Haunted attractions need a scare that works hundreds of times a night with one operator. This product is a pop-up spider: a black widow that hides behind low scenery, jumps up facing the queue when triggered, spits a mist of water and sinks back. Our buyers are suppliers who sell props to attractions and seasonal parks. They resell it as a ready unit, so it must work from the customer's own services and take the customer's dressing.

The sites have compressed air, mains sockets and wooden stage floors. The prop works indoors or under cover, in damp air and its own mist. The figure must stay upright throughout. If the power fails or the operator presses a stop, it must come down by itself. The operator keeps visitors out of its reach. Water comes from the customer's open container on the floor.

We build 100 a year. This is a middle-priced product: cost matters, but a failure on a show night matters more. We are a small prop workshop with a welding bench. Hard tooling cannot pay for itself at this volume, and our deburring tumbler takes only short parts.

| Need | Target or limit |
|---|---|
| Rise | 0.6 m, to the nearest 0.05 m |
| Time up | 0.8 s at most |
| Time down | 1 to 2 s |
| Dressing carried on the figure | 0.8 kg |
| Height at rest | 520 mm at most |
| Floor taken by the stand and its fixings | 400 x 400 mm at most |
| Figure across its legs | 350 mm at least |
| Mass | 10 kg at most |
| Mist reach | 1.5 m at least |
| Life | 40,000 shots |
| Electricity | 12 V DC, 7 W at most |
| Air | 6.9 to 8 bar, quarter inch ISO 6150 B coupler |
| Floor fixings | 8 mm screws |

## Design

**What the jump demands**

The figure with its carrier should weigh about 2.5 kg, the dressing 0.8 kg and the moving arms about 1.2 kg. Raising them takes 3.3 x 9.81 x 0.6 + 1.2 x 9.81 x 0.3 = 23 J. In 0.8 s that is 29 W, against 7 W of electricity. The stops at each end, repeated 40,000 times, will load the welds harder than the weight does.

**1. Air lifts, weight lowers.** A motor would need four times the permitted power, or a spring store with a latch. Compressed air is already on site. I let it push upward only, so that cutting the 12 V vents the cylinder and the spider sinks.

**2. Two parallel arms.** A vertical cylinder with 600 mm of stroke is longer than 600 mm when closed, and the resting height is 520 mm. A single arm would tip the figure through its whole swing. A two-stage scissor needs eight joints, two of them sliding. Two parallel arms keep the figure upright with four plain pivots.

The arms are 400 mm between pivots and swing from 48° below level to 48° above. The rise is 2 x 400 x sin 48° = 595 mm, with 132 mm of sideways travel. Arms of 350 mm would have to swing 58° each way, and the gap between them would close to 75 x cos 58° - 20 = 20 mm. At 48° it stays at 30 mm.

The mast pivots stand 372 and 447 mm above the floor. This just leaves room for a foot and a rubber pad between the lowered carrier and the base rail. The mast's cap is at 460 mm.

**3. A short cylinder on a short crank.** With the arms level, the weight asks (3.3 x 0.40 + 1.2 x 0.21) x 9.81 = 15.4 N m. At the ends it asks 10.3 N m, and I allow 10.5.

- A 27 mm bore gives 573 mm² x 0.69 MPa = 395 N.
- On a 63 mm crank that makes 24.8 N m at mid-swing, where the cylinder leans 6°. At the top the lever shrinks to 41 mm and leaves 16 N m.
- A 19 mm bore would give 196 N and only 8 N m at the top, so it would not lift.
- The piston uses 94 of its 101.6 mm stroke, with 4 mm spare at each end.

The cylinder lies in the mast's plane. A lug on a stub of bar reaches it from the driven arm beside the mast. The price is some twist in that arm.

**4. Stops outside the cylinder.** At the top, a tail on the guide arm drives a striker plate into a hydraulic shock absorber on the carrier, 80 mm from the pivot. I estimate 7 J at 8 bar with the flow controls wide open, and 900 N at most; the absorber is rated at 20 J. Stopping the same motion in the cylinder would put 900 x 80 / 41 = 1,760 N through its pins. At rest, the carrier stands on a 25 x 30 mm rubber pad. A fixed 0.9 mm orifice limits the speed both ways, even if somebody opens both flow controls.

**5. Pivots that stay tight.** During the top stop, the guide arm's outer pivot sees 900 x 480 / 400 = 1,080 N across the arm and 72 N m / 50 mm = 1,440 N along it. With an allowance for the figure's inertia I take 2 kN. Each pivot is a 10 mm shoulder screw held deep in a reamed sleeve. The load acts 13 mm outside the sleeve, so this force bends the shoulder at 2,000 x 13.15 / 98 = 268 MPa. Class 12.9 yields at about 1,080 MPa. The twist of the overhanging figure comes on top, and the two together have still to be worked out against fatigue over 40,000 shots. The locknut clamps the sleeve and not the arm, which keeps 0.3 mm of end play. Lined bronze bushes need no oil in the mist, and their flanges take the thrust of the overhanging figure.

**6. Closed steel tube, thicker where it is jolted.** The arms are 20 x 20 x 1.5 mm tube in S355. At the guide arm's outer pivot hole the stop gives 72 N m / 523 mm³ = 138 MPa in bending, and the force along the arm adds 1,440 / 63 mm² = 23 MPa. The mast and base are 25 mm tube with 2.5 mm walls. I estimate 80 N m per shot at the mast's foot, or 195 N m with the flow controls wide open. The latter gives 195,000 / 1,450 = 134 MPa; a 1.5 mm wall would see 194 MPa at a weld. The carrier's shoulder has 3 mm walls because the boom is welded to the middle of one face.

**7. Screwed to the floor.** Holding 80 N m still by ballast at the middle of the base would take 80 / (9.81 x 0.15) = 54 kg. The mass limit rules that out, so four tabs with 9 mm holes take the floor screws.

**8. The figure stands in front of the linkage.** A boom carries it forward of the arms, so that it faces the audience with the linkage behind it. It is turned 22° to one side. The body is self-skinning foam round a steel spine. Each leg is foam on a 4 mm wire, held in the spine by a set screw from below, so that it can be re-posed or replaced. Eight different legs cost eight moulds; cast foam allows cheap ones.

**9. The mist needs no pump.** A 1.8 mm air jet opens into a 5 mm bore, about eight times its area. The suction is to draw the water up, and the air blows it out between the fangs. At the top the spout stands 0.84 m above the floor, so a nearly empty container asks for at least 8 kPa of suction, which has yet to be measured. A second valve, on the driven arm, switches this air.

**10. Control.** Two 3 W coils and a timer draw just over 6 W. The normally closed stop button breaks the supply to all of them. The sockets on the board differ, except for the two coils, where a swap only exchanges two timings.

**Making**

- Tube: sawn, and drilled where needed. The arms are 422 mm or longer, too long for the tumbler, so their rounded ends are chamfered on the mill.
- Plates: laser cut, folded and tapped where needed.
- Pivot sleeves: turned small, then reamed after welding, which would distort a finished bore.
- Steelwork: painted after welding, with the fits masked.
- Body and legs: foam cast round their steel.
- Fangs, timer box and lid: printed.
- Nozzle: sawn from brass bar and drilled; its spout is a length of brass tube.
- Bought: cylinder, valves, fittings, absorber, pad, bushes, screws, eyes and electrical units.

**Assembly and service**

1. Weld the base flat, then the mast with its sleeves and plates. Weld the arms and carrier; ream and paint.
2. Fit the valves and timer box, then pin the cylinder to the mast.
3. Hang the driven arm, pin the rod, then add the guide arm and carrier.
4. Build the figure and bolt it to the boom with two M8 nuts.
5. Run the tubes and leads along the driven arm and boom, with slack at each pivot. Tie them down.
6. Screw the stand to the floor, lay the shut-off out a metre from the mast and raise the pressure slowly from shot to shot, setting the regulator and flow controls in between with the air off and the figure down.

The cylinder comes out by two clipped pins, and a leg by one screw.

**Check against the brief**

| Target | Verdict |
|---|---|
| Rise 0.6 m | Met: 595 mm |
| Up in 0.8 s | To be tested; estimate 0.55 to 0.7 s |
| Down in 1 to 2 s | To be tested; set to 1.5 s |
| 0.8 kg dressing | Met on torque: 16 N m against 10.5 at the top |
| Height at rest | Met: 460 mm |
| Floor taken by the stand | Met: 300 x 327 mm over the tabs; the figure, the linkage and the valves overhang it |
| Figure's width | Met: about 400 mm |
| Mass | To be weighed; estimate 7.5 to 8.5 kg |
| Mist reach | To be tested |
| 40,000 shots | To be tested; estimate 60,000 at the boom's root weld, the weaker of the two critical welds |
| 12 V, 7 W | Met: just over 6 W |
| Air supply | Coupler met: it fits. Pressure not shown: with the upper flow control shut at 8 bar, I estimate 9.1 bar in the cylinder, which is rated at 10, so the peak must be measured before release |
| Floor fixings | Met: 9 mm holes |
| Damp air and mist | Not shown: the steelwork is painted, but the pivot screws are only blackened and the timer box's lid has no seal. Both need a protection chosen and proved in the mist |
| Middle price | Not costed |

Weak spots that stay open: the linkage is unguarded and both stops can pinch, so visitors and the operator's controls must stay outside its reach. We must ask the buyers whether their sites will fence it off or the stops need guards. The flow controls lie inside it, so the venting air shut-off takes a padlock, for whoever sets, dresses or repairs the prop. On the mast it would have to be worked from inside the swing, which reaches 0.5 m from there; so it lies on the floor on 1.3 m of tube, enough to lay it out a metre from the mast.

The boom's root weld has only 60,000 / 40,000 = 1.5 times the life asked, and if it broke in mid-jump the figure would fly off. A steel safety rope from the spine to the carrier post must catch it. Its anchors, and a course clear of the arms and tubes through the whole swing, have still to be worked out, and its size and slack proved by a drop test. Until then this need is missed: the model that follows doesn't have the rope, and it can't be released without it. The figure's overhang also twists the carrier. The water level must stay below the spout, 0.24 m above the floor at rest, or it drips; whether the customers' containers suit that is also a question for the buyers.

design.py (build123d, millimetres) builds the pieces and their assembly, and ends with product, the parts list, where each made piece names the folder of its shop programs. Its other words: bodies: what moves as one, the first standing still; joins: how the copies of a body hold; joints: a tree, each at 0 in the pose drawn; stops: copies that meet at the end of a range; loops: pins that close a linkage; followers: pushed along until they touch; cables: drawn only; order: each copy with the way it comes from, and how far; show: about six seconds of the product at work; stands: false if it is held, hung or bolted down; mounted: what a wall, door or bench holds; in_place: wound, tied or threaded where it sits; yearly: how many are made in a year; spec: the ratings, loads, sizes and flows of such a product; drives: what moves each axis; tools: tool points with their payload. Part 1 of 3:

FILE: design.py
"""Pop-up spider: an air-driven four-bar lifter that throws a spitting black widow 0.6 m up."""

import functools
from bisect import bisect
from itertools import accumulate
from math import atan2, cos, degrees, hypot, pi, radians, sin, sqrt, tan

from build123d import *


# ---- Stand
TUBE, WALL, INNER_R = 25, 1.5, 0.5
STAND_WALL = 2.5  # the mast's foot and the rail under it take the jolt of both stops
BASE = 300
MAST_TOP = 457
PLATE, TAPPED_PLATE = 3, 4
VENT = 4  # lets the welded base breathe
TAB_W, TAB_L, TAB_HOLE, TAB_REACH = 32, 27, 9, 14  # anchor tabs for 8 mm floor screws
TAB_X = (45, 230)
PLUG_LIP, PLUG_DEPTH = 2, 11.5

# ---- Four-bar linkage
ARM, ARM_LENGTH, ARM_TAIL = 20, 400, 11
EDGE_BREAK, INNER_BREAK_ARC, WEDGE_BACK = 0.3, 90, 0.5  # the arms' round ends are chamfered outside and in, and the walls that run out there are cut back to a land
WEDGE_LAND = sqrt(ARM_TAIL**2 - (ARM / 2 - WALL) ** 2) - WEDGE_BACK
PIVOT_Z, PIVOT_GAP = 372, 75
DROOP = 48  # the arms hang this far under level, and rise as far over it
SWING = 2 * DROOP
BOLT = 8
JOURNAL, JOURNAL_L, BOLT_THREAD = 10, 55, 13  # ISO 7379 shoulder screws: arm and post both bear on the ground shoulder
SLEEVE_HOLE, POST_SLEEVE_L, ARM_SLEEVE_L = 15, 32, 24  # sleeves welded through mast, carrier and arms
WEB_HOLE, RELIEF_D, RELIEF_L = 8.2, 10.4, 2
WELD_PLAY = 0.1
BUSH_D, BUSH_L, FLANGE_D, FLANGE_T = 12, 11, 18, 1  # the flanges are the thrust faces
END_PLAY = 0.15  # each side of an arm, with the locknut tight at 10 N m
ARM_Y = POST_SLEEVE_L / 2 + END_PLAY + FLANGE_T + ARM_SLEEVE_L / 2
HEAD_Y = 2 * ARM_Y - POST_SLEEVE_L / 2
SEAT_DEPTH = JOURNAL_L - (HEAD_Y - POST_SLEEVE_L / 2)
REACH, FALL = ARM_LENGTH * cos(radians(DROOP)), ARM_LENGTH * sin(radians(DROOP))
CARRIER_Z = PIVOT_Z - FALL

# ---- Cylinder: 1-1/16 inch bore, 4 inch stroke, 1/8 NPT ports, 5/16-24 rod, 1/4 inch pins
CRANK = 63  # leaves 4 mm of stroke beyond each stop; the clevis's thread centres it
REAR_X, REAR_Z = 33, 82
BORE, STROKE, BARREL, ROD = 27, 101.6, 28.5, 7.94
BORE_START, PISTON, BARREL_END, NOSE_END = 40, 14, 178, 191
PORTS_Z, NPT = (30, 167), 10.3  # a cushion screw stands beside each port
PIN, PIN_HOLE, TANG = 6.3, 6.4, 9.5
CLEVIS, CLEVIS_L, CLEVIS_SLOT, JAM_NUT = 12.7, 34, 22, 5
LUG_T, LUG_R, LUG_POST, LUG_POST_AT = 6, 8, 16, 102
CHEEK_Y, CHEEK_H, REAR_GRIP = 5.2, 36, 16.8  # the pin floats by more than the welded cheeks can stray
ROD_X, ROD_Z = CRANK * cos(radians(DROOP)), PIVOT_Z - CRANK * sin(radians(DROOP))
PIN_TO_PIN = hypot(ROD_X - REAR_X, ROD_Z - REAR_Z)
LEAN = degrees(atan2(ROD_X - REAR_X, ROD_Z - REAR_Z))
TRAVEL = hypot(ROD_X - REAR_X, 2 * PIVOT_Z - ROD_Z - REAR_Z) - PIN_TO_PIN

# ---- Stops. At rest the carrier stands on the right rail on a rubber pad; at the top the guide arm's tail runs into a shock absorber on the carrier
PAD_D, PAD_H, PAD_STUD, PAD_STUD_L, PAD_X, FOOT_T = 25, 30, 6, 10, 6, 6
ABSORBER_AT, ABSORBER_STROKE, TAIL = 80, 12, 84  # from the guide arm's pivot on the carrier
ABSORBER_D, ABSORBER_PITCH, ABSORBER_L, PLUNGER_D, BUTTON_D, BUTTON_H, BUTTON_CROWN = 14, 1.5, 67, 5, 12, 8, 15
STRIKER, STRIKER_T = 16, 4  # a square plate on the tail, under the absorber's button
BRAKING = 4  # the tail stands square to the absorber near mid-stroke, and leans this far at its end
ABSORBER_NOSE = (ARM / 2 + STRIKER_T + BUTTON_CROWN) / cos(radians(BRAKING)) + ABSORBER_AT * tan(radians(BRAKING)) - BUTTON_CROWN + BUTTON_H
KNEE = DROOP - BRAKING  # the slope of the plate in the carrier's mitre, which holds the absorber
KNEE_T, KNEE_W, KNEE_FROM, KNEE_TO, EAR_FROM, EAR = 8, 29, 5, 55, 42, 28

# ---- Spray bracket on the driven arm: its hood leans away from the guide arm, and leaves 25 mm for a finger
HOOD_FROM, HOOD_TO, HOOD_Z, HOOD_BEND, HOOD_LEAN, HOOD_L = 143, 207, 6, 4, 60, 40
SPRAY_AT, SPRAY_Z, SPRAY_HOLES = 180, -38, ((-9, -7), (9, -7))

# ---- Valves on the mast
VALVE_T, VALVE_W, VALVE_L, VALVE_Z = 22, 35, 66, 291
VALVE_FACE = -TUBE / 2 - TAPPED_PLATE
VALVE_X = VALVE_FACE - VALVE_T / 2
VALVE_HOLES, SCREW_ROOM = ((-7, -28), (7, 28)), 5
OUTLET_PITCH, EXHAUST_PITCH = 18, 36
REGULATOR_T, REGULATOR_L, REGULATOR_Y, REGULATOR_Z = 16, 52, 26, 266
REGULATOR_HOLES = ((12, -13), (12, 13))
INLET_AT, INLET_L, INLET_PORT_Z, INLET_LOCK = (-273, 173, REGULATOR_T / 2), 24, 16, 16  # the shut-off valve lies on the floor; its padlock goes through this far from the lever's axis
AIR_TUBE = 6
ORIFICE = 0.9  # in the lift valve's outlet to the cylinder's bottom port: it sets the top speed both ways
COIL_AT, COIL_R = (-190, 98, 9), 65  # the shut-off's tube, coiled until the valve is laid out a metre from the mast
FEED_X, FEED_Y, FEED_R = 178, 212, 40  # 1.5 m of water tube, coiled behind the stand until its strainer goes into the owner's container

# ---- Carrier and boom
SPIDER_AT, YAW = (112, -233, 255), 22  # middle of the leg roots; the figure looks this far left of -y
STUD_X, STUD_D, STUD_DROP, STUD_THREAD, STUD_SPIGOT, STUD_HOLE = (-60, -120), 12, 44, 37, 8, 9
WASHER_T = 1.6
BOOM_NOSE = -40
BOOM_Z = -STUD_DROP - ARM_SLEEVE_L / 2
BOOM_TAIL = (SPIDER_AT[1] + TUBE / 2) / cos(radians(YAW))
SHOULDER_Z = SPIDER_AT[2] + BOOM_Z
SHOULDER_L = 84
CARRIER_TAIL = CARRIER_Z - TUBE - PAD_H - FOOT_T
CARRIER_WALL = 2  # the figure's overhang twists the carrier's mitre
SHOULDER_WALL = 3  # the boom is welded to the middle of one face

ABDOMEN_X, ABDOMEN_Z, ABDOMEN_FRONT, ABDOMEN_REAR, ABDOMEN_W, ABDOMEN_H = -118, 22, 81, 102, 86, 64
THORAX_LOBES = ((-3, 55, 48, 39), (42, 44, 29, 29), (70, 30, 29, 29))  # carapace, neck, head: x and half length, width, height
THORAX_Z, THORAX_RISE = 9, 6  # the widest line's height at x = 0, and its slope in degrees
HEAD_X, HEAD_R = THORAX_LOBES[2][:2]
HEAD_Z = THORAX_Z + HEAD_X * tan(radians(THORAX_RISE))
CHIN_X = 50
RIDGE_X, RIDGE_Z, RIDGE_R, RIDGE_W = 79, 17, 20, 8  # the ridge that runs down between the eyes
MOUTH_X, MOUTH_Z, MOUTH_R = 97, 3, 9
SPINE_T, SPINE_BOTTOM, SPINE_NOSE, SPINE_FACET, SPINE_TAIL, SPINE_TONGUE = 10, -6, (42, 20), 22, -165, 22
SPINE_TOP = SPINE_BOTTOM + SPINE_T
EYES = ((11, 26, 34), (8, 42, 58), (5, 100, 62))  # diameter, degrees to the side, degrees up
EYE_SEAT = HEAD_R - 1.6
FANG_X, FANG_Y, FANG_Z, FANG_TOE, FANG_ROOT, PEG_D, PEG_L = 87, 19, 17, 12, 9, 6, 12
FANG_PATH = ((0, 0), (24, 0), (40, -12), (43, -25))

# ---- Nozzle: a block screwed under the spine, with both ports in the open; its spout lies in a groove under the chin
NOZZLE_L, NOZZLE_W, NOZZLE_H, NOZZLE_DROP = 30, 20, 14, 6
NOZZLE_X, NOZZLE_Z = SPINE_NOSE[0], SPINE_BOTTOM - NOZZLE_DROP
JET_D, MIX_D, MIX_L, WATER_PORT, PORT, PORT_CORE, PORT_TAP, PORT_DEPTH = 1.8, 5, 14.5, -12.5, 5, 4.2, 5, 7  # M5 ports
SPOUT_D, SPOUT_L, SPOUT_SEAT, SPOUT_PLAY = 6, 60, 8, 0.05
NOZZLE_HOLES, NOZZLE_SCREW_L, NOZZLE_TAP = ((-6.5, -6), (6.5, -25)), 18, 5.5  # across, and back from the block's front

# ---- Legs: foam on a wire, each posed in a plane through its root
WIRE, WIRE_BEND, WIRE_GRIP, SOCKET_D, SET_SCREW_AT = 4, 8, 15, 4.1, 7
FOOT_WIRE, CURLED_FOOT_WIRE = (0.44, 0.6), (0.25,)  # the wire's last corners, as shares of the foot; it stops short of the bow where the tip curls up
STAY_D, STAY_AT = 2, 5  # the mould's two stay pins centre the wire this far from its end, and leave their holes
LEG_SPREAD = (60, 85, 98, 110)  # degrees from straight ahead
COXA_R = 9
FEMUR_R, KNEE_R, ANKLE_R = 11, 10, 7.5
FOOT_RADII = (6.9, 6.6, 6.1, 4.4, 2)  # from ankle to tip; full enough for 3 mm of foam round the wire
CREASE_R, CREASE_DEPTH, FEMUR_CREASE, SHIN_CREASES = 1.6, 0.6, 17, (8, 13)  # one crease above each knee, two below its kneecap
# side, pair, roll about the root, length of the hip; then knee, end of the kneecap, ankle, bow of the foot and tip, as (out, up)
LEGS = {
    "right leg 1": (-1, 0, 25, 26, (70, 11), (77, -14), (54, -86), (35, -122), (0, -172)),
    "right leg 2": (-1, 1, 0, 26, (111, 21), (127, 4), (143, -74), (131, -140), (101, -187)),
    "right leg 3": (-1, 2, 0, 26, (140, 35), (154, 12), (173, -64), (160, -146), (128, -176)),
    "right leg 4": (-1, 3, 0, 26, (146, 59), (167, 42), (201, -18), (191, -60), (170, -100)),
    "left leg 1": (1, 0, 10, 24, (56, 46), (74, 26), (73, -34), (64, -64), (46, -82)),
    "left leg 2": (1, 1, 15, 25, (43, 58), (67, 46), (68, -26), (56, -58), (18, -50)),
    "left leg 3": (1, 2, -5, 26, (57, 94), (90, 72), (132, -26), (122, -98), (77, -120)),
    "left leg 4": (1, 3, 5, 26, (122, 6), (148, -12), (152, -82), (116, -98), (52, -72)),
}

# ---- Timer box in the base's far corner
BOX_X, BOX_Y, BOX_W, BOX_L, BOX_H, BOX_WALL, BOX_FLOOR, LID_T = 40, 78, 50, 88, 27, 2, 2.4, 2
BOX_BOSSES = [(x, y) for x in (-20.5, 20.5) for y in (-39.5, 39.5)]
BOX_SCREWS = ((-14, -20), (0, 17))
BOARD_W, BOARD_L, BOARD_T, BOARD_Y, BOARD_Z = 44, 48, 1.6, 11, 7
BOARD_HOLES = [(x, y) for x in (-18, 18) for y in (-20, 20)]
JST = {"PH": (2, 3.9, 4.5, 6, 8), "XH": (2.5, 4.9, 5.75, 7, 9.8)}  # pitch, length beyond the outer pins, width, height, height with the plug
# Series, ways and x of each socket. Only the two coils, which are wired alike, share a plug. A three-way socket has its middle pin dead, so that a two-way plug forced into it closes no circuit.
SOCKETS = {"power": ("XH", 2, -17), "stop": ("XH", 3, -7.3), "trigger": ("PH", 3, 2.7), "lift": ("PH", 2, 10.7), "spray": ("PH", 2, 17.7)}
SOCKET_Y, SOCKET_OFFSET = -12, 0.55  # the row of pins, and the housings' middle in front of it
GROMMETS, GROMMET_Z, GROMMET_HOLE = {"trigger": -11, "lift": 0, "spray": 11}, 8, 7
JACK_X, JACK_Z, JACK_HOLE = -8, 20, 8.2
GLAND_AT, GLAND_HOLE, GLAND_L, GLAND_H = (9, -24), 12.2, 8, 22  # for the stop station's lead
LAMP_X, LAMP_Y, PIPE_D, PIPE_L = 13, 13.5, 3, 18.5  # the ready lamp on the board, and its light pipe
LEAD, LEAD_TIE = 4, 2.5
SADDLE_Y, SADDLE_L, TUNNEL_H = -36, 7, 1.4  # each lead is tied to a saddle behind its grommet

# ---- What lies by the stand
ADAPTER_AT, ADAPTER = (-47, -185, 0), (46, 48, 42)
STATION_AT, STATION_W, STATION_H, STATION_GLAND_Z = (430, 175, 0), 68, 54, 18  # the operator takes it along with the trigger
STOP_COIL_AT, STOP_COIL_R = (500, 268), 48  # its 5 m of lead
TRIGGER_AT, TRIGGER_TURN, TRIGGER_D, TRIGGER_L = (-141, -160), 228, 15, 72

NEAR, FAR, UP, DOWN, LEFT, RIGHT = (0, -1, 0), (0, 1, 0), (0, 0, 1), (0, 0, -1), (-1, 0, 0), (1, 0, 0)
LOW = (Align.CENTER, Align.CENTER, Align.MIN)
HIGH = (Align.CENTER, Align.CENTER, Align.MAX)


# ================================================================ Shared shapes
def square_tube(size, wall=WALL):
    with BuildSketch() as section:
        RectangleRounded(size, size, wall + INNER_R)
        RectangleRounded(size - 2 * wall, size - 2 * wall, INNER_R, mode=Mode.SUBTRACT)
    return section.sketch


def turned(points):
    """A solid of revolution about z, from (radius, z) corners."""
    with BuildPart() as part:
        with BuildSketch(Plane.XZ):
            Polygon(*points, align=None)
        revolve(axis=Axis.Z)
    return part.part


def hexagon(flats, bottom, top):
    with BuildPart() as part:
        with BuildSketch(Plane.XY.offset(bottom)):
            RegularPolygon(flats / 2, 6, major_radius=False)
        extrude(amount=top - bottom)
    return part.part


def lobed(lobes, height, seam, blend=10, count=44):
    """A smooth body along x: ellipsoid lobes (x, half length or (rear, front), half width, half height) run together about the line z = height(x)."""
    lobes = [(c, a if isinstance(a, tuple) else (a, a), b, h) for c, a, b, h in lobes]
    start, end = min(c - a[0] for c, a, _, _ in lobes) + 0.08, max(c + a[1] for c, a, _, _ in lobes) - 0.08

    def row(x):
        full = [sqrt(max(1 - ((x - c) / a[x > c]) ** 2, 0)) for c, a, _, _ in lobes]
        return (x, *(sum((f * lobe[k]) ** blend for f, lobe in zip(full, lobes)) ** (1 / blend) for k in (2, 3)))

    fine = [row(start + (end - start) * (1 - cos(pi * k / 2000)) / 2) for k in range(2001)]
    run = [0, *accumulate(hypot(b[0] - a[0], b[1] - a[1]) for a, b in zip(fine, fine[1:]))]
    rows = [fine[min(bisect(run, run[-1] * k / count - 1e-9), 2000)] for k in range(count + 1)]
    circle = Wire.make_circle(1, Plane(origin=(0, 0, 0), x_dir=seam, z_dir=(1, 0, 0)))
    return Solid.make_loft([circle.transform_geometry(Matrix([[1, 0, 0, x], [0, w, 0, 0], [0, 0, h, height(x)]])) for x, w, h in rows])


def horn(path, radii):
    """A round, tapering solid along a flat path; the radii are spread evenly along it."""
    steps = 12
    size = lambda t: radii[k := min(int(t), len(radii) - 2)] + (radii[k + 1] - radii[k]) * (t - k)
    return Solid.make_loft([Wire.make_circle(size(i / steps * (len(radii) - 1)), Plane(origin=path @ (i / steps), x_dir=(0, 0, 1), z_dir=path % (i / steps))) for i in range(steps + 1)])


def facing(origin, way):
    return Plane(origin=origin, z_dir=way)


def along(a, b):
    """The plane at a whose z points to b, both in the XY plane."""
    return Plane(origin=Vector(a), x_dir=(0, 0, 1), z_dir=Vector(b) - Vector(a))


# ================================================================ Stand
def make_base_rail():
    with BuildPart() as part:
        extrude(Plane.YZ * square_tube(TUBE, STAND_WALL), amount=BASE / 2, both=True)
        for way in (1, -1):
            split(bisect_by=Plane(origin=(way * (BASE - TUBE) / 2, 0, 0), z_dir=(way, -1, 0)), keep=Keep.BOTTOM)
        with Locations((0, 0, -TUBE / 2)):
            Cylinder(VENT / 2, 4 * STAND_WALL, mode=Mode.SUBTRACT)
    return part.part


def make_mast():
    with BuildPart() as part:
        extrude(Plane.XY.offset(TUBE) * square_tube(TUBE, STAND_WALL), amount=MAST_TOP - TUBE)
        with BuildSketch(Plane.XZ):
            with Locations((0, PIVOT_Z), (0, PIVOT_Z + PIVOT_GAP)):
                Circle(SLEEVE_HOLE / 2)
        extrude(amount=TUBE, both=True, mode=Mode.SUBTRACT)
        with BuildSketch(Plane.YZ):  # room for the tips of the valve's screws
            with Locations(*((y, VALVE_Z + z) for y, z in VALVE_HOLES)):
                Circle(SCREW_ROOM / 2)
        extrude(amount=-TUBE, mode=Mode.SUBTRACT)
    return part.part


def make_mast_cap():
    with BuildPart() as part:
        with BuildSketch():
            RectangleRounded(TUBE, TUBE, STAND_WALL + INNER_R)
        extrude(amount=PLATE)
    return part.part


def make_post_sleeve():
    """The shoulder screw seats in the reamed bore; its locknut clamps the web under it, and not the arm."""
    with BuildPart() as part:
        Cylinder((SLEEVE_HOLE - WELD_PLAY) / 2, POST_SLEEVE_L)
        with Locations((0, 0, POST_SLEEVE_L / 2)):
            CounterBoreHole(WEB_HOLE / 2, JOURNAL / 2, SEAT_DEPTH)
        chamfer(part.edges().filter_by(GeomType.CIRCLE).filter_by(lambda edge: abs(edge.arc_center.Z) > POST_SLEEVE_L / 2 - 0.1), 0.3)
        with Locations((0, 0, POST_SLEEVE_L / 2 - SEAT_DEPTH)):
            Cylinder(RELIEF_D / 2, RELIEF_L, align=LOW, mode=Mode.SUBTRACT)
    return part.part


def make_anchor_tab():
    with BuildPart() as part:
        with BuildSketch() as outline:
            Rectangle(TAB_W, TAB_L, align=(Align.CENTER, Align.MIN))
            fillet(outline.vertices().group_by(Axis.Y)[-1], 8)
            with Locations((0, TAB_REACH)):
                Circle(TAB_HOLE / 2, mode=Mode.SUBTRACT)
        extrude(amount=PLATE)
    return part.part


def make_cylinder_cheek():
    with BuildPart() as part:
        with BuildSketch() as outline:
            Polygon((TUBE / 2 - REAR_X, -CHEEK_H + 9), (10, -8), (10, 9), (TUBE / 2 - REAR_X, 9), align=None)
            fillet(outline.vertices().group_by(Axis.X)[-1], 7)
            Circle(PIN_HOLE / 2, mode=Mode.SUBTRACT)
        extrude(amount=PLATE)
    return part.part


VALVE_PLATE_HOLES = [(y + dy, z + dz) for y, z, holes in ((0, VALVE_Z, VALVE_HOLES), (REGULATOR_Y, REGULATOR_Z, REGULATOR_HOLES)) for dy, dz in holes]


def make_valve_plate():
    with BuildPart() as part:
        with BuildSketch() as outline:
            Polygon((-19, 244), (50, 244), (50, 300), (36, 300), (20, 330), (-19, 330), align=None)
            fillet(outline.vertices(), 4)
            with Locations(*VALVE_PLATE_HOLES):
                Circle(2, mode=Mode.SUBTRACT)
        extrude(amount=TAPPED_PLATE)
    return part.part


def make_box_plate():
    with BuildPart() as part:
        with BuildSketch() as outline:
            with Locations((TUBE / 2 - BOX_X, BASE / 2 - TUBE - BOX_Y)):
                Rectangle(BOX_W, BOX_L, align=(Align.MIN, Align.MAX))
            fillet(outline.vertices(), 3)
            with Locations(*BOX_SCREWS):
                Circle(1.5, mode=Mode.SUBTRACT)
        extrude(amount=TAPPED_PLATE)
    return part.part


# ================================================================ Arms
def end_breaks():
    """What comes off an arm's round end, which points to -x, so that no sharp edge is left."""
    with BuildPart() as part:
        for y, arc in ((ARM / 2 + EDGE_BREAK, 180), (ARM / 2 - WALL - EDGE_BREAK, INNER_BREAK_ARC)):
            with BuildSketch(Plane.XY.rotated((0, -arc / 2, 0))):
                with Locations((-ARM_TAIL - EDGE_BREAK, -y), (-ARM_TAIL - EDGE_BREAK, y)):
                    RegularPolygon(3 * EDGE_BREAK, 4)
            revolve(axis=Axis.Y, revolution_arc=arc)
        with Locations((-WEDGE_LAND, 0)):
            Box(2 * WEDGE_BACK, ARM - 2 * (WALL + INNER_R), ARM, align=(Align.MAX, Align.CENTER, Align.CENTER))
    return part.part


def link(tail):
    """An arm with both ends rounded; the far one runs on past its pivot by tail."""
    length = ARM_LENGTH + tail
    with BuildPart() as part:
        extrude(Plane.YZ.offset(-ARM) * square_tube(ARM), amount=length + 2 * ARM)
        with BuildSketch(Plane.XZ):
            with Locations((0, 0), (ARM_LENGTH, 0)):
                Circle(SLEEVE_HOLE / 2)
        extrude(amount=ARM, both=True, mode=Mode.SUBTRACT)
        with BuildSketch(Plane.XZ):
            with Locations((length / 2, 0)):
                SlotCenterToCenter(length, 2 * ARM_TAIL)
        extrude(amount=ARM, both=True, mode=Mode.INTERSECT)
        with Locations(Pos(0, 0, 0), Pos(length, 0, 0) * Rot(0, 0, 180)):
            add(end_breaks(), mode=Mode.SUBTRACT)
    return part.part


def make_arm():
    return link(0)


def make_guide_arm():
    return link(TAIL)


def make_striker_plate():
    """Welded across the tail's flat, so that the absorber's blow goes into both side walls of the tube."""
    with BuildPart() as part:
        with BuildSketch():
            RectangleRounded(STRIKER, STRIKER, 2)
        extrude(amount=STRIKER_T)
    return part.part


def make_arm_sleeve():
    with BuildPart() as part:
        Cylinder((SLEEVE_HOLE - WELD_PLAY) / 2, ARM_SLEEVE_L)
        Hole(BUSH_D / 2)
        chamfer(part.edges().filter_by(GeomType.CIRCLE), 0.3)
    return part.part


LUG_POST_L = ARM_Y - ARM / 2 - LUG_T / 2


def make_lug_post():
    with BuildPart() as part:
        Box(LUG_POST, LUG_POST, LUG_POST_L, align=LOW)
    return part.part


def make_rod_lug():
    root = LUG_POST_AT - CRANK
    with BuildPart() as part:
        with BuildSketch() as outline:
            Polygon((0, -LUG_R), (root / 2, -LUG_R), (root - 8, -ARM / 2), (root + 11, -ARM / 2), (root + 11, ARM / 2), (root - 8, ARM / 2), (root / 2, LUG_R), (0, LUG_R), align=None)
            fillet(outline.vertices().filter_by(lambda v: v.X > 1), 3)
            Circle(LUG_R)
            Circle(PIN_HOLE / 2, mode=Mode.SUBTRACT)
        extrude(amount=LUG_T)
    return part.part


SPRAY_SIDE = [(HOOD_FROM, -HOOD_Z), (SPRAY_AT - 16, -HOOD_Z), (SPRAY_AT - 16, SPRAY_Z - 14), (SPRAY_AT + 16, SPRAY_Z - 14), (SPRAY_AT + 16, -HOOD_Z), (HOOD_TO, -HOOD_Z)]


def make_spray_bracket():
    outer = HOOD_BEND + TAPPED_PLATE
    with BuildPart() as part:
        with BuildSketch(Plane.XZ.offset(ARM / 2)):
            Polygon((HOOD_FROM, HOOD_Z), *SPRAY_SIDE, (HOOD_TO, HOOD_Z), align=None)
            with Locations(*((SPRAY_AT + x, SPRAY_Z + z) for x, z in SPRAY_HOLES)):
                Circle(2, mode=Mode.SUBTRACT)
        extrude(amount=TAPPED_PLATE)
        revolve(part.faces().sort_by(Axis.Z)[-1], Axis((0, -ARM / 2 - outer, HOOD_Z), (1, 0, 0)), HOOD_LEAN)
        extrude(part.faces().filter_by(GeomType.PLANE).sort_by(Axis.Z)[-1], amount=HOOD_L)
    return part.part


# ================================================================ Carrier
CARRIER_H = SHOULDER_Z - CARRIER_Z
KNEE_AT = (CARRIER_H - PIVOT_GAP) * cos(radians(KNEE))
MITRE = (-sin(radians(KNEE)), 0, cos(radians(KNEE)))
SHOULDER_END = -KNEE_T / sin(radians(KNEE))


def make_carrier_post():
    with BuildPart() as part:
        extrude(Plane.XY.offset(-CARRIER_TAIL) * square_tube(TUBE, CARRIER_WALL), amount=CARRIER_TAIL + CARRIER_H + TUBE)
        split(bisect_by=Plane(origin=(0, 0, CARRIER_H), z_dir=MITRE), keep=Keep.BOTTOM)
        with BuildSketch(Plane.XZ):
            with Locations((0, 0), (0, PIVOT_GAP)):
                Circle(SLEEVE_HOLE / 2)
        extrude(amount=TUBE, both=True, mode=Mode.SUBTRACT)
    return part.part


def make_carrier_foot():
    """Shuts the post's lower end, and is tapped for the pad."""
    with BuildPart() as part:
        with BuildSketch():
            with Locations((PAD_X / 2, 0)):
                RectangleRounded(TUBE + PAD_X, TUBE, CARRIER_WALL + INNER_R)
            with Locations((PAD_X, 0)):
                Circle(PAD_STUD / 2, mode=Mode.SUBTRACT)
        extrude(amount=FOOT_T)
    return part.part


def make_carrier_shoulder():
    with BuildPart() as part:
        extrude(Plane.YZ.offset(-SHOULDER_L) * square_tube(TUBE, SHOULDER_WALL), amount=SHOULDER_L + TUBE)
        split(bisect_by=Plane(origin=(SHOULDER_END, 0, 0), z_dir=MITRE), keep=Keep.TOP)
    return part.part


def make_knee_plate():
    """Welded into the mitre, so that it bears on all four walls of the post; its ear is tapped for the shock absorber."""
    edge, left, right, near, far = KNEE_W / 2, ABSORBER_AT - EAR / 2, ABSORBER_AT + EAR / 2, ARM_Y - EAR / 2, ARM_Y + EAR / 2
    with BuildPart() as part:
        with BuildSketch() as outline:
            Polygon((KNEE_FROM, -edge), (KNEE_TO, -edge), (right, near + 6), (right, far), (left + 4, far), (EAR_FROM, edge), (KNEE_FROM, edge), align=None)
            fillet(outline.vertices().filter_by(lambda v: v.X > KNEE_FROM + 1), 10)
            with Locations((ABSORBER_AT, ARM_Y)):
                Circle(ABSORBER_D / 2, mode=Mode.SUBTRACT)
        extrude(amount=KNEE_T)
    return part.part


def make_boom():
    with BuildPart() as part:
        extrude(Plane.YZ.offset(BOOM_TAIL - ARM) * square_tube(ARM), amount=BOOM_NOSE - BOOM_TAIL + ARM)
        split(bisect_by=Plane(origin=(BOOM_TAIL, 0, 0), z_dir=(cos(radians(YAW)), sin(radians(YAW)), 0)), keep=Keep.TOP)
        with Locations(*((x, 0) for x in STUD_X)):
            Hole(SLEEVE_HOLE / 2)
    return part.part


def make_boom_sleeve():
    """Takes a stud nut's pull, which would crush the boom."""
    with BuildPart() as part:
        Cylinder((SLEEVE_HOLE - WELD_PLAY) / 2, ARM_SLEEVE_L)
        Hole(STUD_HOLE / 2)
        chamfer(part.edges().filter_by(GeomType.CIRCLE), 0.3)
    return part.part


# ================================================================ Figure
def spine_corners():
    """The hub's left edge, front to back: one facet square to each leg."""
    corners = [Vector(SPINE_NOSE)]
    for spread in LEG_SPREAD:
        corners.append(corners[-1] + Vector(-sin(radians(spread)), cos(radians(spread))) * SPINE_FACET)
    return corners


def root_plane(side, pair):
    """At a leg's root on the hub; z points out along the leg, x up."""
    a, b = spine_corners()[pair : pair + 2]
    spread = radians(LEG_SPREAD[pair])
    return Plane(origin=((a.X + b.X) / 2, side * (a.Y + b.Y) / 2, 0), x_dir=(0, 0, 1), z_dir=(cos(spread), side * sin(spread), 0))


ROOTS = [root_plane(side, pair) for side in (-1, 1) for pair in range(4)]
SET_SCREWS = [root.origin - root.z_dir * SET_SCREW_AT for root in ROOTS]
NOZZLE_SCREWS = [(NOZZLE_X + behind, across) for across, behind in NOZZLE_HOLES]


def spine_outline():
    left = [*((c.X, c.Y) for c in spine_corners()), (-50, SPINE_TONGUE / 2), (SPINE_TAIL + 30, SPINE_TONGUE / 2), (SPINE_TAIL + 16, 24), (SPINE_TAIL, 24)]
    with BuildSketch(Plane.XY.offset(SPINE_BOTTOM)) as outline:
        Polygon(*left, *((x, -y) for x, y in reversed(left)), align=None)
    return outline.sketch


def make_spine():
    """The tapped holes are blind and open only in the underside, which the body's mould shuts, as its notches shut the leg sockets."""
    with BuildPart() as part:
        extrude(spine_outline(), amount=SPINE_T)
        with Locations(*((x, 0) for x in STUD_X)):
            Hole(STUD_SPIGOT / 2)
        with Locations(*ROOTS):
            Cylinder(SOCKET_D / 2, WIRE_GRIP + 1, align=HIGH, mode=Mode.SUBTRACT)
        with Locations(*SET_SCREWS):
            Cylinder(2, -SPINE_BOTTOM, align=HIGH, mode=Mode.SUBTRACT)
        with Locations(*((x, y, SPINE_BOTTOM) for x, y in NOZZLE_SCREWS)):
            Cylinder(1.5, NOZZLE_TAP, align=LOW, mode=Mode.SUBTRACT)
            Cylinder(1.25, NOZZLE_TAP + 1.5, align=LOW, mode=Mode.SUBTRACT)
    return part.part


STUD_SHOULDER = STUD_DROP + SPINE_BOTTOM
STUD_TOP = STUD_SHOULDER + SPINE_T - 2  # short of the spine's top, for a plug weld


def make_stud():
    r = (STUD_SPIGOT - WELD_PLAY) / 2
    with BuildPart() as part:
        with BuildSketch(Plane.XZ):
            Polygon((0, -STUD_THREAD), (BOLT / 2 - 0.9, -STUD_THREAD), (BOLT / 2, 0.9 - STUD_THREAD), (BOLT / 2, 0), (STUD_D / 2, 0), (STUD_D / 2, STUD_SHOULDER), (r, STUD_SHOULDER), (r, STUD_TOP - 0.5), (r - 0.5, STUD_TOP), (0, STUD_TOP), align=None)
        revolve(axis=Axis.Z)
    return part.part


@functools.cache
def armature():
    """The room that spine and studs take in the body."""
    with BuildPart() as part:
        extrude(spine_outline(), amount=SPINE_T)
        with Locations(*((x, 0, SPINE_BOTTOM) for x in STUD_X)):
            Cylinder(STUD_D / 2, STUD_SHOULDER, align=HIGH)
    return part.part


def widest_line(x):
    return THORAX_Z + x * tan(radians(THORAX_RISE))


@functools.cache
def leg_notches():
    """Open below, one over each leg's root."""
    r = COXA_R + 0.6
    with BuildPart() as part:
        with BuildSketch(*ROOTS):
            Circle(r)
            Rectangle(30, 2 * r, align=(Align.MAX, Align.CENTER))
        extrude(amount=30)
    return part.part


@functools.cache
def spout_groove():
    """Open below, so that the nozzle comes off downward."""
    r = SPOUT_D / 2 + 0.4
    with BuildPart() as part:
        with BuildSketch(Plane.YZ.offset(CHIN_X - 2)):
            with Locations((0, NOZZLE_Z)):
                Circle(r)
                Rectangle(2 * r, 20, align=(Align.CENTER, Align.MAX))
        extrude(amount=SPOUT_L)
    return part.part


def eye_plane(side, aside, up):
    way = Vector(cos(radians(up)) * cos(radians(aside)), side * cos(radians(up)) * sin(radians(aside)), sin(radians(up)))
    return Plane(origin=Vector(HEAD_X, 0, HEAD_Z) + way * EYE_SEAT, z_dir=way)


@functools.cache
def fang_seats():
    with BuildPart() as part:
        with Locations(*(Plane.YZ.offset(FANG_X).shift_origin((FANG_X, y, FANG_Z)) for y in (-FANG_Y, FANG_Y))):
            Cylinder(FANG_ROOT + 0.2, 30, align=LOW)
            Cylinder(PEG_D / 2 + 0.1, PEG_L + 1, align=HIGH)
    return part.part


@functools.cache
def body_outside():
    with BuildPart() as part:
        add(lobed(THORAX_LOBES, widest_line, (0, 0, -1)))
        with BuildSketch(Plane.XZ):  # the flat underside behind the chin
            Polygon((-70, SPINE_BOTTOM), (-70, -40), (CHIN_X + 35, -40), (CHIN_X, SPINE_BOTTOM), align=None)
        extrude(amount=60, both=True, mode=Mode.SUBTRACT)
        with Locations((RIDGE_X, 0, RIDGE_Z)):
            Torus(RIDGE_R, RIDGE_W / 2, rotation=(90, 0, 180))
        with Locations((MOUTH_X, 0, MOUTH_Z)):
            Sphere(MOUTH_R, rotation=(0, 0, 180))
        for room in (leg_notches(), fang_seats(), spout_groove()):
            add(room, mode=Mode.SUBTRACT)
        for d, aside, up in EYES:
            with Locations(*(eye_plane(side, aside, up) for side in (-1, 1))):
                Cylinder(d / 2 + 0.1, 8, align=LOW, mode=Mode.SUBTRACT)
        add(lobed([(ABDOMEN_X, (ABDOMEN_REAR, ABDOMEN_FRONT), ABDOMEN_W, ABDOMEN_H)], lambda x: ABDOMEN_Z, (0, 0, -1), count=28))
    return part.part


def make_body():
    """Abdomen, thorax and head: one moulding of black self-skinning foam round the spine."""
    with BuildPart() as part:
        add(body_outside())
        add(armature(), mode=Mode.SUBTRACT)
    return part.part


def make_fang():
    root, knuckle, bow, tip = FANG_PATH
    with BuildPart() as part:
        with BuildSketch():
            with BuildLine():
                Polyline((knuckle[0] - 6, FANG_ROOT - 1), (knuckle[0] - 6, 0), (-PEG_L, 0), (-PEG_L, PEG_D / 2 - 0.5), (0.5 - PEG_L, PEG_D / 2), (0, PEG_D / 2), (0, FANG_ROOT), (6, FANG_ROOT))
                ThreePointArc((6, FANG_ROOT), (9, FANG_ROOT + 0.8), (12, FANG_ROOT - 0.4))
                ThreePointArc((12, FANG_ROOT - 0.4), (15, FANG_ROOT + 0.3), (knuckle[0] - 6, FANG_ROOT - 1))
            make_face()
        revolve(axis=Axis.X)
        with Locations((knuckle[0] - 4, -1)):
            Sphere(FANG_ROOT - 0.3)
        add(horn(Edge.make_three_point_arc((knuckle[0] - 4, -1), bow, tip), (7.8, 7.4, 6, 4, 1.2)))
    return part.part


def drill_point(d):
    return 0.3 * d


def make_nozzle():
    """Siphon nozzle, spraying along z: the air jet opens into eight times its area, so it draws water up the cross port there and blows it out as mist."""
    seat, bottom = (SPOUT_D + SPOUT_PLAY) / 2, NOZZLE_H - NOZZLE_DROP
    with BuildPart() as part:
        with Locations((-NOZZLE_DROP, 0)):
            Box(NOZZLE_H, NOZZLE_W, NOZZLE_L, align=(Align.MIN, Align.CENTER, Align.MAX))
        with BuildSketch(Plane.XZ):
            Polygon((0, 0), (seat + 0.4, 0), (seat, -0.4), (seat, -SPOUT_SEAT), (MIX_D / 2, -SPOUT_SEAT - drill_point(2 * seat - MIX_D)), (MIX_D / 2, -MIX_L), (0, -MIX_L - drill_point(MIX_D)), align=None)
        revolve(axis=Axis.Z, mode=Mode.SUBTRACT)
        Hole(JET_D / 2)
        with Locations(facing((0, 0, -NOZZLE_L), UP), facing((bottom, 0, WATER_PORT), LEFT)):
            add(turned([(0, 0), (PORT / 2, 0), (PORT / 2, PORT_TAP), (PORT_CORE / 2, PORT_TAP), (PORT_CORE / 2, PORT_DEPTH), (0, PORT_DEPTH + drill_point(PORT_CORE))]), mode=Mode.SUBTRACT)
        with Locations(*(facing((bottom, y, z), RIGHT) for y, z in NOZZLE_HOLES)):
            Hole(1.7)
    return part.part


def make_spout():
    with BuildPart() as part:
        Cylinder(SPOUT_D / 2, SPOUT_L, align=LOW)
        Hole(MIX_D / 2)
    return part.part


def leg_nodes(name):
    return [Vector(0, 0), Vector(LEGS[name][3], 0), *map(Vector, LEGS[name][4:])]


def foot_path(name):
    ankle, bow, tip = leg_nodes(name)[4:]
    return Edge.make_bezier(ankle, bow, bow, tip)


def wire_corners(name):
    """The wire's ends and corners; it runs on into the foot, whose tip is soft."""
    *nodes, bow, tip = leg_nodes(name)
    shares = CURLED_FOOT_WIRE if tip.Y > bow.Y else FOOT_WIRE
    return [Vector(-WIRE_GRIP, 0), *nodes[1:], *(foot_path(name) @ share for share in shares)]


@functools.cache
def leg_wire(name):
    with BuildPart() as part:
        with BuildLine() as path:
            FilletPolyline(*wire_corners(name), radius=WIRE_BEND)
        with BuildSketch(along((-WIRE_GRIP, 0), (0, 0))):
            Circle(WIRE / 2)
        sweep(path=path.wire())
    return part.part


def segment(a, b, r0, belly, r1, creases=()):
    """One joint of a leg, slightly swollen; its creases are measured from a, or back from b."""
    length = (b - a).length
    with BuildPart() as part:
        with BuildSketch(Plane.XZ):
            with BuildLine():
                Polyline((r0, 0), (0, 0), (0, length), (r1, length))
                side = Spline((r0, 0), (belly, length / 2), (r1, length))
            make_face()
            for s in creases:
                with Locations(side @ (s / length % 1) + Vector(CREASE_R - CREASE_DEPTH, 0)):
                    Circle(CREASE_R, mode=Mode.SUBTRACT)
        revolve(axis=Axis.Z)
    return along(a, b).location * part.part


@functools.cache
def leg_body(name):
    root, hip, knee, cap, ankle = leg_nodes(name)[:5]
    corner, end = wire_corners(name)[-2:]
    with BuildPart() as part:
        add(segment(root, hip, COXA_R - 0.6, COXA_R - 0.5, COXA_R - 0.3))
        add(segment(hip, knee, COXA_R, FEMUR_R, KNEE_R - 0.5, [-FEMUR_CREASE]))
        add(segment(knee, cap, KNEE_R - 0.3, KNEE_R - 0.1, KNEE_R - 1))
        add(segment(cap, ankle, KNEE_R - 0.8, KNEE_R - 0.7, ANKLE_R - 0.4, SHIN_CREASES))
        add(horn(foot_path(name), FOOT_RADII))
        for node, r in ((hip, COXA_R + 1), (knee, KNEE_R + 0.5), (cap, KNEE_R), (ankle, ANKLE_R + 0.4)):
            with Locations(node):
                Sphere(r)
        with Locations(*(along((hip.X - x, 0), hip) for x in (10, 15))):
            Torus(COXA_R - 1.7, 2)
        with Locations(end + (corner - end).normalized() * STAY_AT):
            Hole(STAY_D / 2)
    return part.part


def foam_leg(name):
    with BuildPart() as part:
        add(leg_body(name))
        add(leg_wire(name), mode=Mode.SUBTRACT)
    return part.part


def leg_place(name):
    side, pair, roll = LEGS[name][:3]
    root = root_plane(side, pair)
    return Plane(origin=root.origin, x_dir=root.z_dir, z_dir=root.z_dir.cross(Vector(0, 0, 1))).location * Rot(roll, 0, 0)


def make_right_leg_1():
    return foam_leg("right leg 1")


def make_right_leg_1_wire():
    return leg_wire("right leg 1")


def make_right_leg_2():
    return foam_leg("right leg 2")


def make_right_leg_2_wire():
    return leg_wire("right leg 2")


def make_right_leg_3():
    return foam_leg("right leg 3")


def make_right_leg_3_wire():
    return leg_wire("right leg 3")


def make_right_leg_4():
    return foam_leg("right leg 4")


def make_right_leg_4_wire():
    return leg_wire("right leg 4")


def make_left_leg_1():
    return foam_leg("left leg 1")


def make_left_leg_1_wire():
    return leg_wire("left leg 1")


def make_left_leg_2():
    return foam_leg("left leg 2")


def make_left_leg_2_wire():
    return leg_wire("left leg 2")


def make_left_leg_3():
    return foam_leg("left leg 3")


def make_left_leg_3_wire():
    return leg_wire("left leg 3")


def make_left_leg_4():
    return foam_leg("left leg 4")


def make_left_leg_4_wire():
    return leg_wire("left leg 4")


# ================================================================ Timer
def make_timer_box():
    with BuildPart() as part:
        with BuildSketch():
            RectangleRounded(BOX_W, BOX_L, 4)
        extrude(amount=BOX_H)
        with BuildSketch(Plane.XY.offset(BOX_FLOOR)):
            RectangleRounded(BOX_W - 2 * BOX_WALL, BOX_L - 2 * BOX_WALL, 2)
            with Locations(*BOX_BOSSES):
                RectangleRounded(7, 7, 3, mode=Mode.SUBTRACT)
        extrude(amount=BOX_H, mode=Mode.SUBTRACT)
        with Locations(*((x, BOARD_Y + y, 0) for x, y in BOARD_HOLES)):
            Cylinder(3, BOARD_Z, align=LOW)
        with Locations(*((x, SADDLE_Y, BOX_FLOOR) for x in GROMMETS.values())):
            Box(LEAD, SADDLE_L, GROMMET_Z - LEAD / 2 - BOX_FLOOR, align=LOW)
            Box(LEAD, LEAD_TIE + 0.5, TUNNEL_H, align=LOW, mode=Mode.SUBTRACT)
        with Locations(*((x, BOARD_Y + y, BOARD_Z) for x, y in BOARD_HOLES)):
            Hole(0.85, BOARD_Z - 1.2)
        with Locations(*((x, y, BOX_H) for x, y in BOX_BOSSES)):
            Hole(1.15, 10)
        with Locations(*((x, y, BOX_FLOOR) for x, y in BOX_SCREWS)):
            Hole(1.7, BOX_FLOOR)
        with BuildSketch(Plane.XZ.offset(BOX_L / 2)):
            with Locations(*((x, GROMMET_Z) for x in GROMMETS.values())):
                Circle(GROMMET_HOLE / 2)
            with Locations((JACK_X, JACK_Z)):
                Circle(JACK_HOLE / 2)
        extrude(amount=-BOX_WALL, mode=Mode.SUBTRACT)
    return part.part


def make_timer_lid():
    with BuildPart() as part:
        with BuildSketch():
            RectangleRounded(BOX_W, BOX_L, 4)
        extrude(amount=LID_T)
        chamfer(part.edges().group_by(Axis.Z)[-1], 0.5)
        with BuildSketch():  # a lip inside the rim locates the lid and sheds splashes
            Rectangle(BOX_W - 2 * BOX_WALL - 0.6, BOX_L - 2 * BOX_WALL - 0.6)
            Rectangle(BOX_W - 2 * BOX_WALL - 3, BOX_L - 2 * BOX_WALL - 3, mode=Mode.SUBTRACT)
            with Locations(*BOX_BOSSES):
                Rectangle(8, 8, mode=Mode.SUBTRACT)
        extrude(amount=-1.2)
        with Locations(*BOX_BOSSES):
            Hole(1.6)
        with Locations(GLAND_AT):
            Hole(GLAND_HOLE / 2)
        with Locations((LAMP_X, BOARD_Y + LAMP_Y)):
            Hole(PIPE_D / 2 + 0.1)
    return part.part


def make_timer_board():
    with BuildPart() as part:
        with BuildSketch():
            Rectangle(BOARD_W, BOARD_L)
            with Locations(*BOARD_HOLES):
                Circle(1.2, mode=Mode.SUBTRACT)
        extrude(amount=BOARD_T)
    return part.part


# ================================================================ Bought fasteners and bearings
def washer(bore, outside, thick):
    return turned([(bore / 2, 0), (outside / 2, 0), (outside / 2, thick), (bore / 2, thick)])


def nut(d, flats, height, collar=0):
    with BuildPart() as part:
        add(hexagon(flats, 0, height))
        add(turned([(0, 0), (flats / 2, 0), (flats * 0.6, flats * 0.075), (flats * 0.6, height - flats * 0.075), (flats / 2, height), (0, height)]), mode=Mode.INTERSECT)
        if collar:
            add(turned([(0, height), (flats * 0.47, height), (flats * 0.47, height + collar * 0.6), (flats * 0.4, height + collar), (0, height + collar)]))
        Hole(d / 2)
    return part.part


def cap_screw(d, length, head, key):
    with BuildPart() as part:
        add(turned([(0, -length), (d * 0.4, -length), (d / 2, d * 0.1 - length), (d / 2, 0), (head / 2, 0), (head / 2, d * 0.9), (head / 2 - d * 0.1, d), (0, d)]))
        add(hexagon(key, d * 0.45, d), mode=Mode.SUBTRACT)
    return part.part


def pan_screw(d, length, head, high, point):
    with BuildPart() as part:
        add(turned([(0, -length), (d / 2 - point * 0.45, -length), (d / 2, point - length), (d / 2, 0), (head / 2, 0), (head / 2, high * 0.55), (head * 0.3, high), (0, high)]))
        with Locations((0, 0, high)):
            for turn in (0, 90):
                Box(d, d * 0.22, high * 0.6, rotation=(0, 0, turn), align=HIGH, mode=Mode.SUBTRACT)
    return part.part


def make_pivot_bolt():
    r, tip = JOURNAL / 2 - 0.015, -JOURNAL_L - BOLT_THREAD
    with BuildPart() as part:
        add(turned([(0, tip), (3.3, tip), (BOLT / 2, tip + 0.7), (BOLT / 2, -JOURNAL_L), (r - 0.2, -JOURNAL_L), (r, 0.2 - JOURNAL_L), (r, 0), (8, 0), (8, 6.3), (7.3, 7), (0, 7)]))
        add(hexagon(5, 2.8, 7), mode=Mode.SUBTRACT)
    return part.part


def make_bush():
    r, bore = BUSH_D / 2 + 0.02, JOURNAL / 2 + 0.02
    return turned([(bore, -BUSH_L), (r - 0.3, -BUSH_L), (r, 0.6 - BUSH_L), (r, 0), (FLANGE_D / 2, 0), (FLANGE_D / 2, FLANGE_T), (bore + 0.6, FLANGE_T), (bore, FLANGE_T - 0.6)])


def make_set_screw():
    with BuildPart() as part:
        add(turned([(0, -4), (1.5, -4), (2, -3.5), (2, 0), (0, 0)]))
        add(hexagon(2, -1.6, 0), mode=Mode.SUBTRACT)
    return part.part


def clevis_pin(grip):
    r, end = PIN / 2, -grip - 3
    return turned([(0, 2), (4.3, 2), (4.8, 1.5), (4.8, 0), (r, 0), (r, -grip - 0.2), (2.5, -grip - 0.2), (2.5, -grip - 0.95), (r, -grip - 0.95), (r, end + 0.6), (r - 0.6, end), (0, end)])


def make_e_clip():
    with BuildPart() as part:
        with BuildSketch():
            Circle(5.5)
            Circle(2.5, mode=Mode.SUBTRACT)
            Polygon((0, 2.05), (2.5, 2.05), (6, 2.8), (6, -2.8), (2.5, -2.05), (0, -2.05), align=None, mode=Mode.SUBTRACT)
        extrude(amount=0.7)
    return part.part


def tube_plug(size, wall=WALL):
    with BuildPart() as part:
        with BuildSketch():
            RectangleRounded(size, size, wall + INNER_R)
        extrude(amount=PLUG_LIP)
        chamfer(part.edges().group_by(Axis.Z)[-1], 0.8)
        with BuildSketch():
            RectangleRounded(size - 2 * wall + 0.09, size - 2 * wall + 0.09, 0.6)
            RectangleRounded(size - 2 * wall - 6, size - 2 * wall - 6, 0.5, mode=Mode.SUBTRACT)
        extrude(amount=-PLUG_DEPTH)
    return part.part


def make_stop_pad():
    return turned([(0, -PAD_STUD_L), (PAD_STUD / 2, -PAD_STUD_L), (PAD_STUD / 2, 0), (PAD_D / 2, 0), (PAD_D / 2, PAD_H - 2), (PAD_D / 2 - 2, PAD_H), (0, PAD_H)])


def make_shock_absorber():
    """The threaded body, with its nose on z = 0; its piston, oil and return spring are left out"""
    r = ABSORBER_D / 2
    with BuildPart() as part:
        add(turned([(0, 0), (r - 1, 0), (r, 1), (r, ABSORBER_L - 6), (0, ABSORBER_L - 6)]))
        add(hexagon(10, ABSORBER_L - 6, ABSORBER_L))
        Cylinder(PLUNGER_D / 2 + 0.03, 3 * ABSORBER_STROKE, align=LOW, mode=Mode.SUBTRACT)
    return part.part


def make_absorber_plunger():
    """Run out; at the end of its stroke the button seats on the body's nose."""
    tip, r = -ABSORBER_STROKE - BUTTON_H, BUTTON_D / 2
    crown = lambda x: (x, tip + BUTTON_CROWN - sqrt(BUTTON_CROWN**2 - x**2))
    with BuildPart() as part:
        with BuildSketch(Plane.XZ):
            with BuildLine():
                Polyline(crown(r), (r, -ABSORBER_STROKE), (PLUNGER_D / 2, -ABSORBER_STROKE), (PLUNGER_D / 2, 20), (0, 20), crown(0))
                ThreePointArc(crown(0), crown(r / 2), crown(r))
            make_face()
        revolve(axis=Axis.Z)
    return part.part


def make_cable_tie():
    """Round a 20 mm tube and the lines that lie on its +y face."""
    with BuildPart() as part:
        with BuildSketch(Plane.YZ.offset(-2)):
            with Locations((AIR_TUBE / 2 + 0.4, 0)):
                RectangleRounded(ARM + AIR_TUBE + 2.8, ARM + 2, 2.5)
                RectangleRounded(ARM + AIR_TUBE + 0.8, ARM, 1.5, mode=Mode.SUBTRACT)
            with Locations((ARM / 2 + AIR_TUBE + 3, 0)):
                Rectangle(3.5, 6)
        extrude(amount=4)
    return part.part


# ================================================================ Bought air parts
def port(part_plane, depth=8):
    """The room of a 1/8 NPT port whose mouth lies in the plane."""
    return part_plane.location * Solid.make_cylinder(NPT / 2, depth, Plane.XY.offset(-depth))

def make_cylinder():
    """The barrel and its caps; seals and cushions are left out"""
    r, bore_end = BARREL / 2, BORE_START + STROKE + PISTON
    with BuildPart() as part:
        add(turned([(0, 10), (8, 10), (8, 15), (r - 1, 15), (r, 16), (r, 36), (r - 0.6, 37), (r, 38), (r, 157), (r - 0.6, 158), (r, 159), (r, BARREL_END - 1), (r - 1, BARREL_END),
                    (7.9, BARREL_END), (7.9, NOSE_END), (4, NOSE_END), (4, 172), (6.5, 172), (6.5, bore_end), (BORE / 2, bore_end), (BORE / 2, BORE_START), (5, BORE_START), (5, 26), (0, 26)]))
        with BuildSketch(Plane.XZ):
            Circle(6.3)
            Rectangle(12.6, 11, align=(Align.CENTER, Align.MIN))
            Circle(PIN_HOLE / 2, mode=Mode.SUBTRACT)
        extrude(amount=TANG / 2, both=True)
        for z in PORTS_Z:
            with Locations(facing((r - 2, 0, z), RIGHT)):
                Cylinder(2.5, 3, align=LOW)
            with Locations((r + 1, 0, z)):
                Box(1.6, 5, 0.8, mode=Mode.SUBTRACT)
            add(port(facing((0, -r, z), (0, -1, 0)), 7.2), mode=Mode.SUBTRACT)
            with Locations(facing((0, 0, z), (0, -1, 0))):
                Cylinder(2, r, align=LOW, mode=Mode.SUBTRACT)
    return part.part


ROD_END = PIN_TO_PIN - CLEVIS_SLOT - 1
CLEVIS_END = PIN_TO_PIN - CLEVIS_L


def make_piston_rod():
    foot, r = BORE_START + (STROKE - TRAVEL) / 2, BORE / 2 - 0.05
    return turned([(0, foot), (r, foot), (r, foot + PISTON), (ROD / 2, foot + PISTON), (ROD / 2, ROD_END - 0.6), (ROD / 2 - 0.6, ROD_END), (0, ROD_END)])


def make_clevis():
    with BuildPart() as part:
        with BuildSketch(Plane.XZ) as side:
            with Locations((0, -CLEVIS_L + 7)):
                Rectangle(CLEVIS, CLEVIS_L + 1, align=(Align.CENTER, Align.MIN))
            fillet(side.vertices().group_by(Axis.Y)[-1], 4.5)
            Circle(PIN_HOLE / 2, mode=Mode.SUBTRACT)
        extrude(amount=CLEVIS / 2, both=True)
        with Locations((0, 0, -CLEVIS_L)):
            Cylinder(6.1, 7, align=LOW)
            Cylinder(ROD / 2, CLEVIS_L - CLEVIS_SLOT, align=LOW, mode=Mode.SUBTRACT)
        with Locations((0, 0, -CLEVIS_SLOT)):
            Box(2 * CLEVIS, LUG_T + 0.35, 2 * CLEVIS_SLOT, align=LOW, mode=Mode.SUBTRACT)
    return part.part


FITTING_R, FITTING_Z, FITTING_L, TEE_Z, GRIP, COLLAR = 6, 12, 20, 24, 12, 3  # push-in fittings for 6 mm tube


def push_in(height, top, ways):
    """A 1/8 NPT stem along z with push-in outlets at that height."""
    with BuildPart() as part:
        add(turned([(0, -6), (NPT / 2 - 0.6, -6), (NPT / 2, -5.4), (NPT / 2, 0), (0, 0)]))
        add(hexagon(12, 0, 4.5))
        add(turned([(0, 4.5), (FITTING_R + 0.4, 4.5), (FITTING_R + 0.4, top - 1), (FITTING_R - 0.6, top), (0, top)]))
        for way in ways:
            with Locations(facing((0, 0, height), way)):
                Cylinder(FITTING_R, FITTING_L, align=LOW)
        for way in ways:
            with Locations(facing((0, 0, height), way)):
                Cylinder(1.9, FITTING_L, align=LOW, mode=Mode.SUBTRACT)
                with Locations((0, 0, FITTING_L)):
                    Cylinder(AIR_TUBE / 2 + 0.05, GRIP, align=HIGH, mode=Mode.SUBTRACT)
        with Locations((0, 0, height + 2.5)):
            Cylinder(2.1, 40, align=HIGH, mode=Mode.SUBTRACT)
    return part.part


def make_elbow():
    return push_in(FITTING_Z, 19.5, [(1, 0, 0)])


def make_orifice_elbow():
    with BuildPart() as part:
        add(make_elbow())
        add(washer(ORIFICE, 6, 2))
    return part.part


def make_tee():
    return push_in(TEE_Z, 31.5, [(1, 0, 0), (-1, 0, 0)])


def make_flow_control():
    with BuildPart() as part:
        add(make_elbow())
        add(hexagon(8, 19.5, 21.5))
        add(turned([(0, 21.5), (2, 21.5), (2, 23), (4, 23), (4, 27), (0, 27)]))
    return part.part


def make_release_collar():
    return turned([(3.05, 0), (FITTING_R + 0.5, 0), (FITTING_R + 0.5, COLLAR - 0.6), (FITTING_R - 0.3, COLLAR), (3.05, COLLAR)])


STRAIGHT_L = 16


def make_straight_fitting():
    with BuildPart() as part:
        add(hexagon(12, 0, 9))
        add(turned([(0, -6), (NPT / 2 - 0.6, -6), (NPT / 2, -5.4), (NPT / 2, 0), (5.5, 0), (5.5, STRAIGHT_L), (0, STRAIGHT_L)]))
        Hole(2)
        with Locations((0, 0, STRAIGHT_L)):
            Hole(AIR_TUBE / 2 + 0.05, GRIP)
    return part.part


NOZZLE_FITTING_L = 18


def make_nozzle_fitting():
    with BuildPart() as part:
        add(hexagon(10, 0, 10))
        add(turned([(0, -3.5), (PORT / 2, -3.5), (PORT / 2, 0), (4.8, 0), (4.8, NOZZLE_FITTING_L), (0, NOZZLE_FITTING_L)]))
        Hole(1.25)
        with Locations((0, 0, NOZZLE_FITTING_L)):
            Hole(AIR_TUBE / 2 + 0.05, GRIP)
    return part.part


def make_muffler():
    with BuildPart() as part:
        add(hexagon(12, 0, 4))
        add(turned([(0, -6), (NPT / 2, -6), (NPT / 2, 0), (5.3, 0), (5.3, 4), (3.8, 14), (0, 14)]))
        with Locations((0, 0, 11)):
            Cylinder(2.2, 20, align=HIGH, mode=Mode.SUBTRACT)
    return part.part


VALVE_PORTS = [*((-1, way * OUTLET_PITCH / 2) for way in (-1, 1)), *((1, way * EXHAUST_PITCH / 2) for way in (-1, 0, 1))]  # side, z: the two outlets; then supply, common exhaust and breather
COIL_TOP, COIL_H, COIL_W, CORE_D, CORE_L = -VALVE_L / 2 - 9, 30, 29, 8, 37


def core_tube():
    """The solenoid's plunger tube, which takes the coil and its nut."""
    return turned([(0, 0), (CORE_D / 2, 0), (CORE_D / 2, CORE_L - 0.6), (CORE_D / 2 - 0.6, CORE_L), (0, CORE_L)])


def make_lift_valve():
    """Body, end caps, manual button and plunger tube; its spool is left out, so all ports meet in the bore"""
    with BuildPart() as part:
        Box(VALVE_T, VALVE_W, VALVE_L)
        chamfer(part.edges().filter_by(Axis.Z), 1)
        with Locations((0, 0, VALVE_L / 2)):
            Box(VALVE_T - 2, VALVE_W - 6, 6, align=LOW)
        with Locations((0, 0, COIL_TOP)):
            Box(VALVE_T - 1, VALVE_W - 3, -COIL_TOP - VALVE_L / 2, align=LOW)
        with Locations(facing((0, 0, COIL_TOP), DOWN)):
            add(core_tube())
        with Locations(facing((-4, -VALVE_W / 2, -VALVE_L / 2 + 7), NEAR)):
            Cylinder(3, 2, align=LOW)
        for side, z in VALVE_PORTS:
            add(port(facing((0, side * VALVE_W / 2, z), (0, side, 0))), mode=Mode.SUBTRACT)
            with Locations(facing((0, 0, z), (0, side, 0))):
                Cylinder(2.5, VALVE_W / 2, align=LOW, mode=Mode.SUBTRACT)
        Cylinder(4, EXHAUST_PITCH + 8, mode=Mode.SUBTRACT)
        with BuildSketch(Plane.YZ):
            with Locations(*VALVE_HOLES):
                Circle(2.15)
        extrude(amount=VALVE_T, both=True, mode=Mode.SUBTRACT)
    return part.part


def make_coil():
    """A solenoid coil that stands on z = 0."""
    with BuildPart() as part:
        Box(VALVE_T - 0.4, COIL_W, COIL_H, align=LOW)
        fillet(part.edges().filter_by(Axis.Z), 3)
        Hole(CORE_D / 2 + 0.05)
    return part.part


PLUG_OUT, PLUG_GLAND = 11, 26
BLADES = ((-5.5, 5, 0.8, 6.3), (5.5, 5, 0.8, 6.3), (0, -7, 6.3, 0.8))  # DIN 43650 B: x, z, and width along each


def make_lift_coil():
    with BuildPart() as part:
        add(make_coil())
        for x, z, across, high in BLADES:
            with Locations((x, COIL_W / 2, COIL_H / 2 + z)):
                Box(across, 7, high, align=(Align.CENTER, Align.MIN, Align.CENTER))
        with Locations(facing((0, COIL_W / 2, COIL_H / 2), FAR)):
            Hole(1.5, 10)
    return part.part
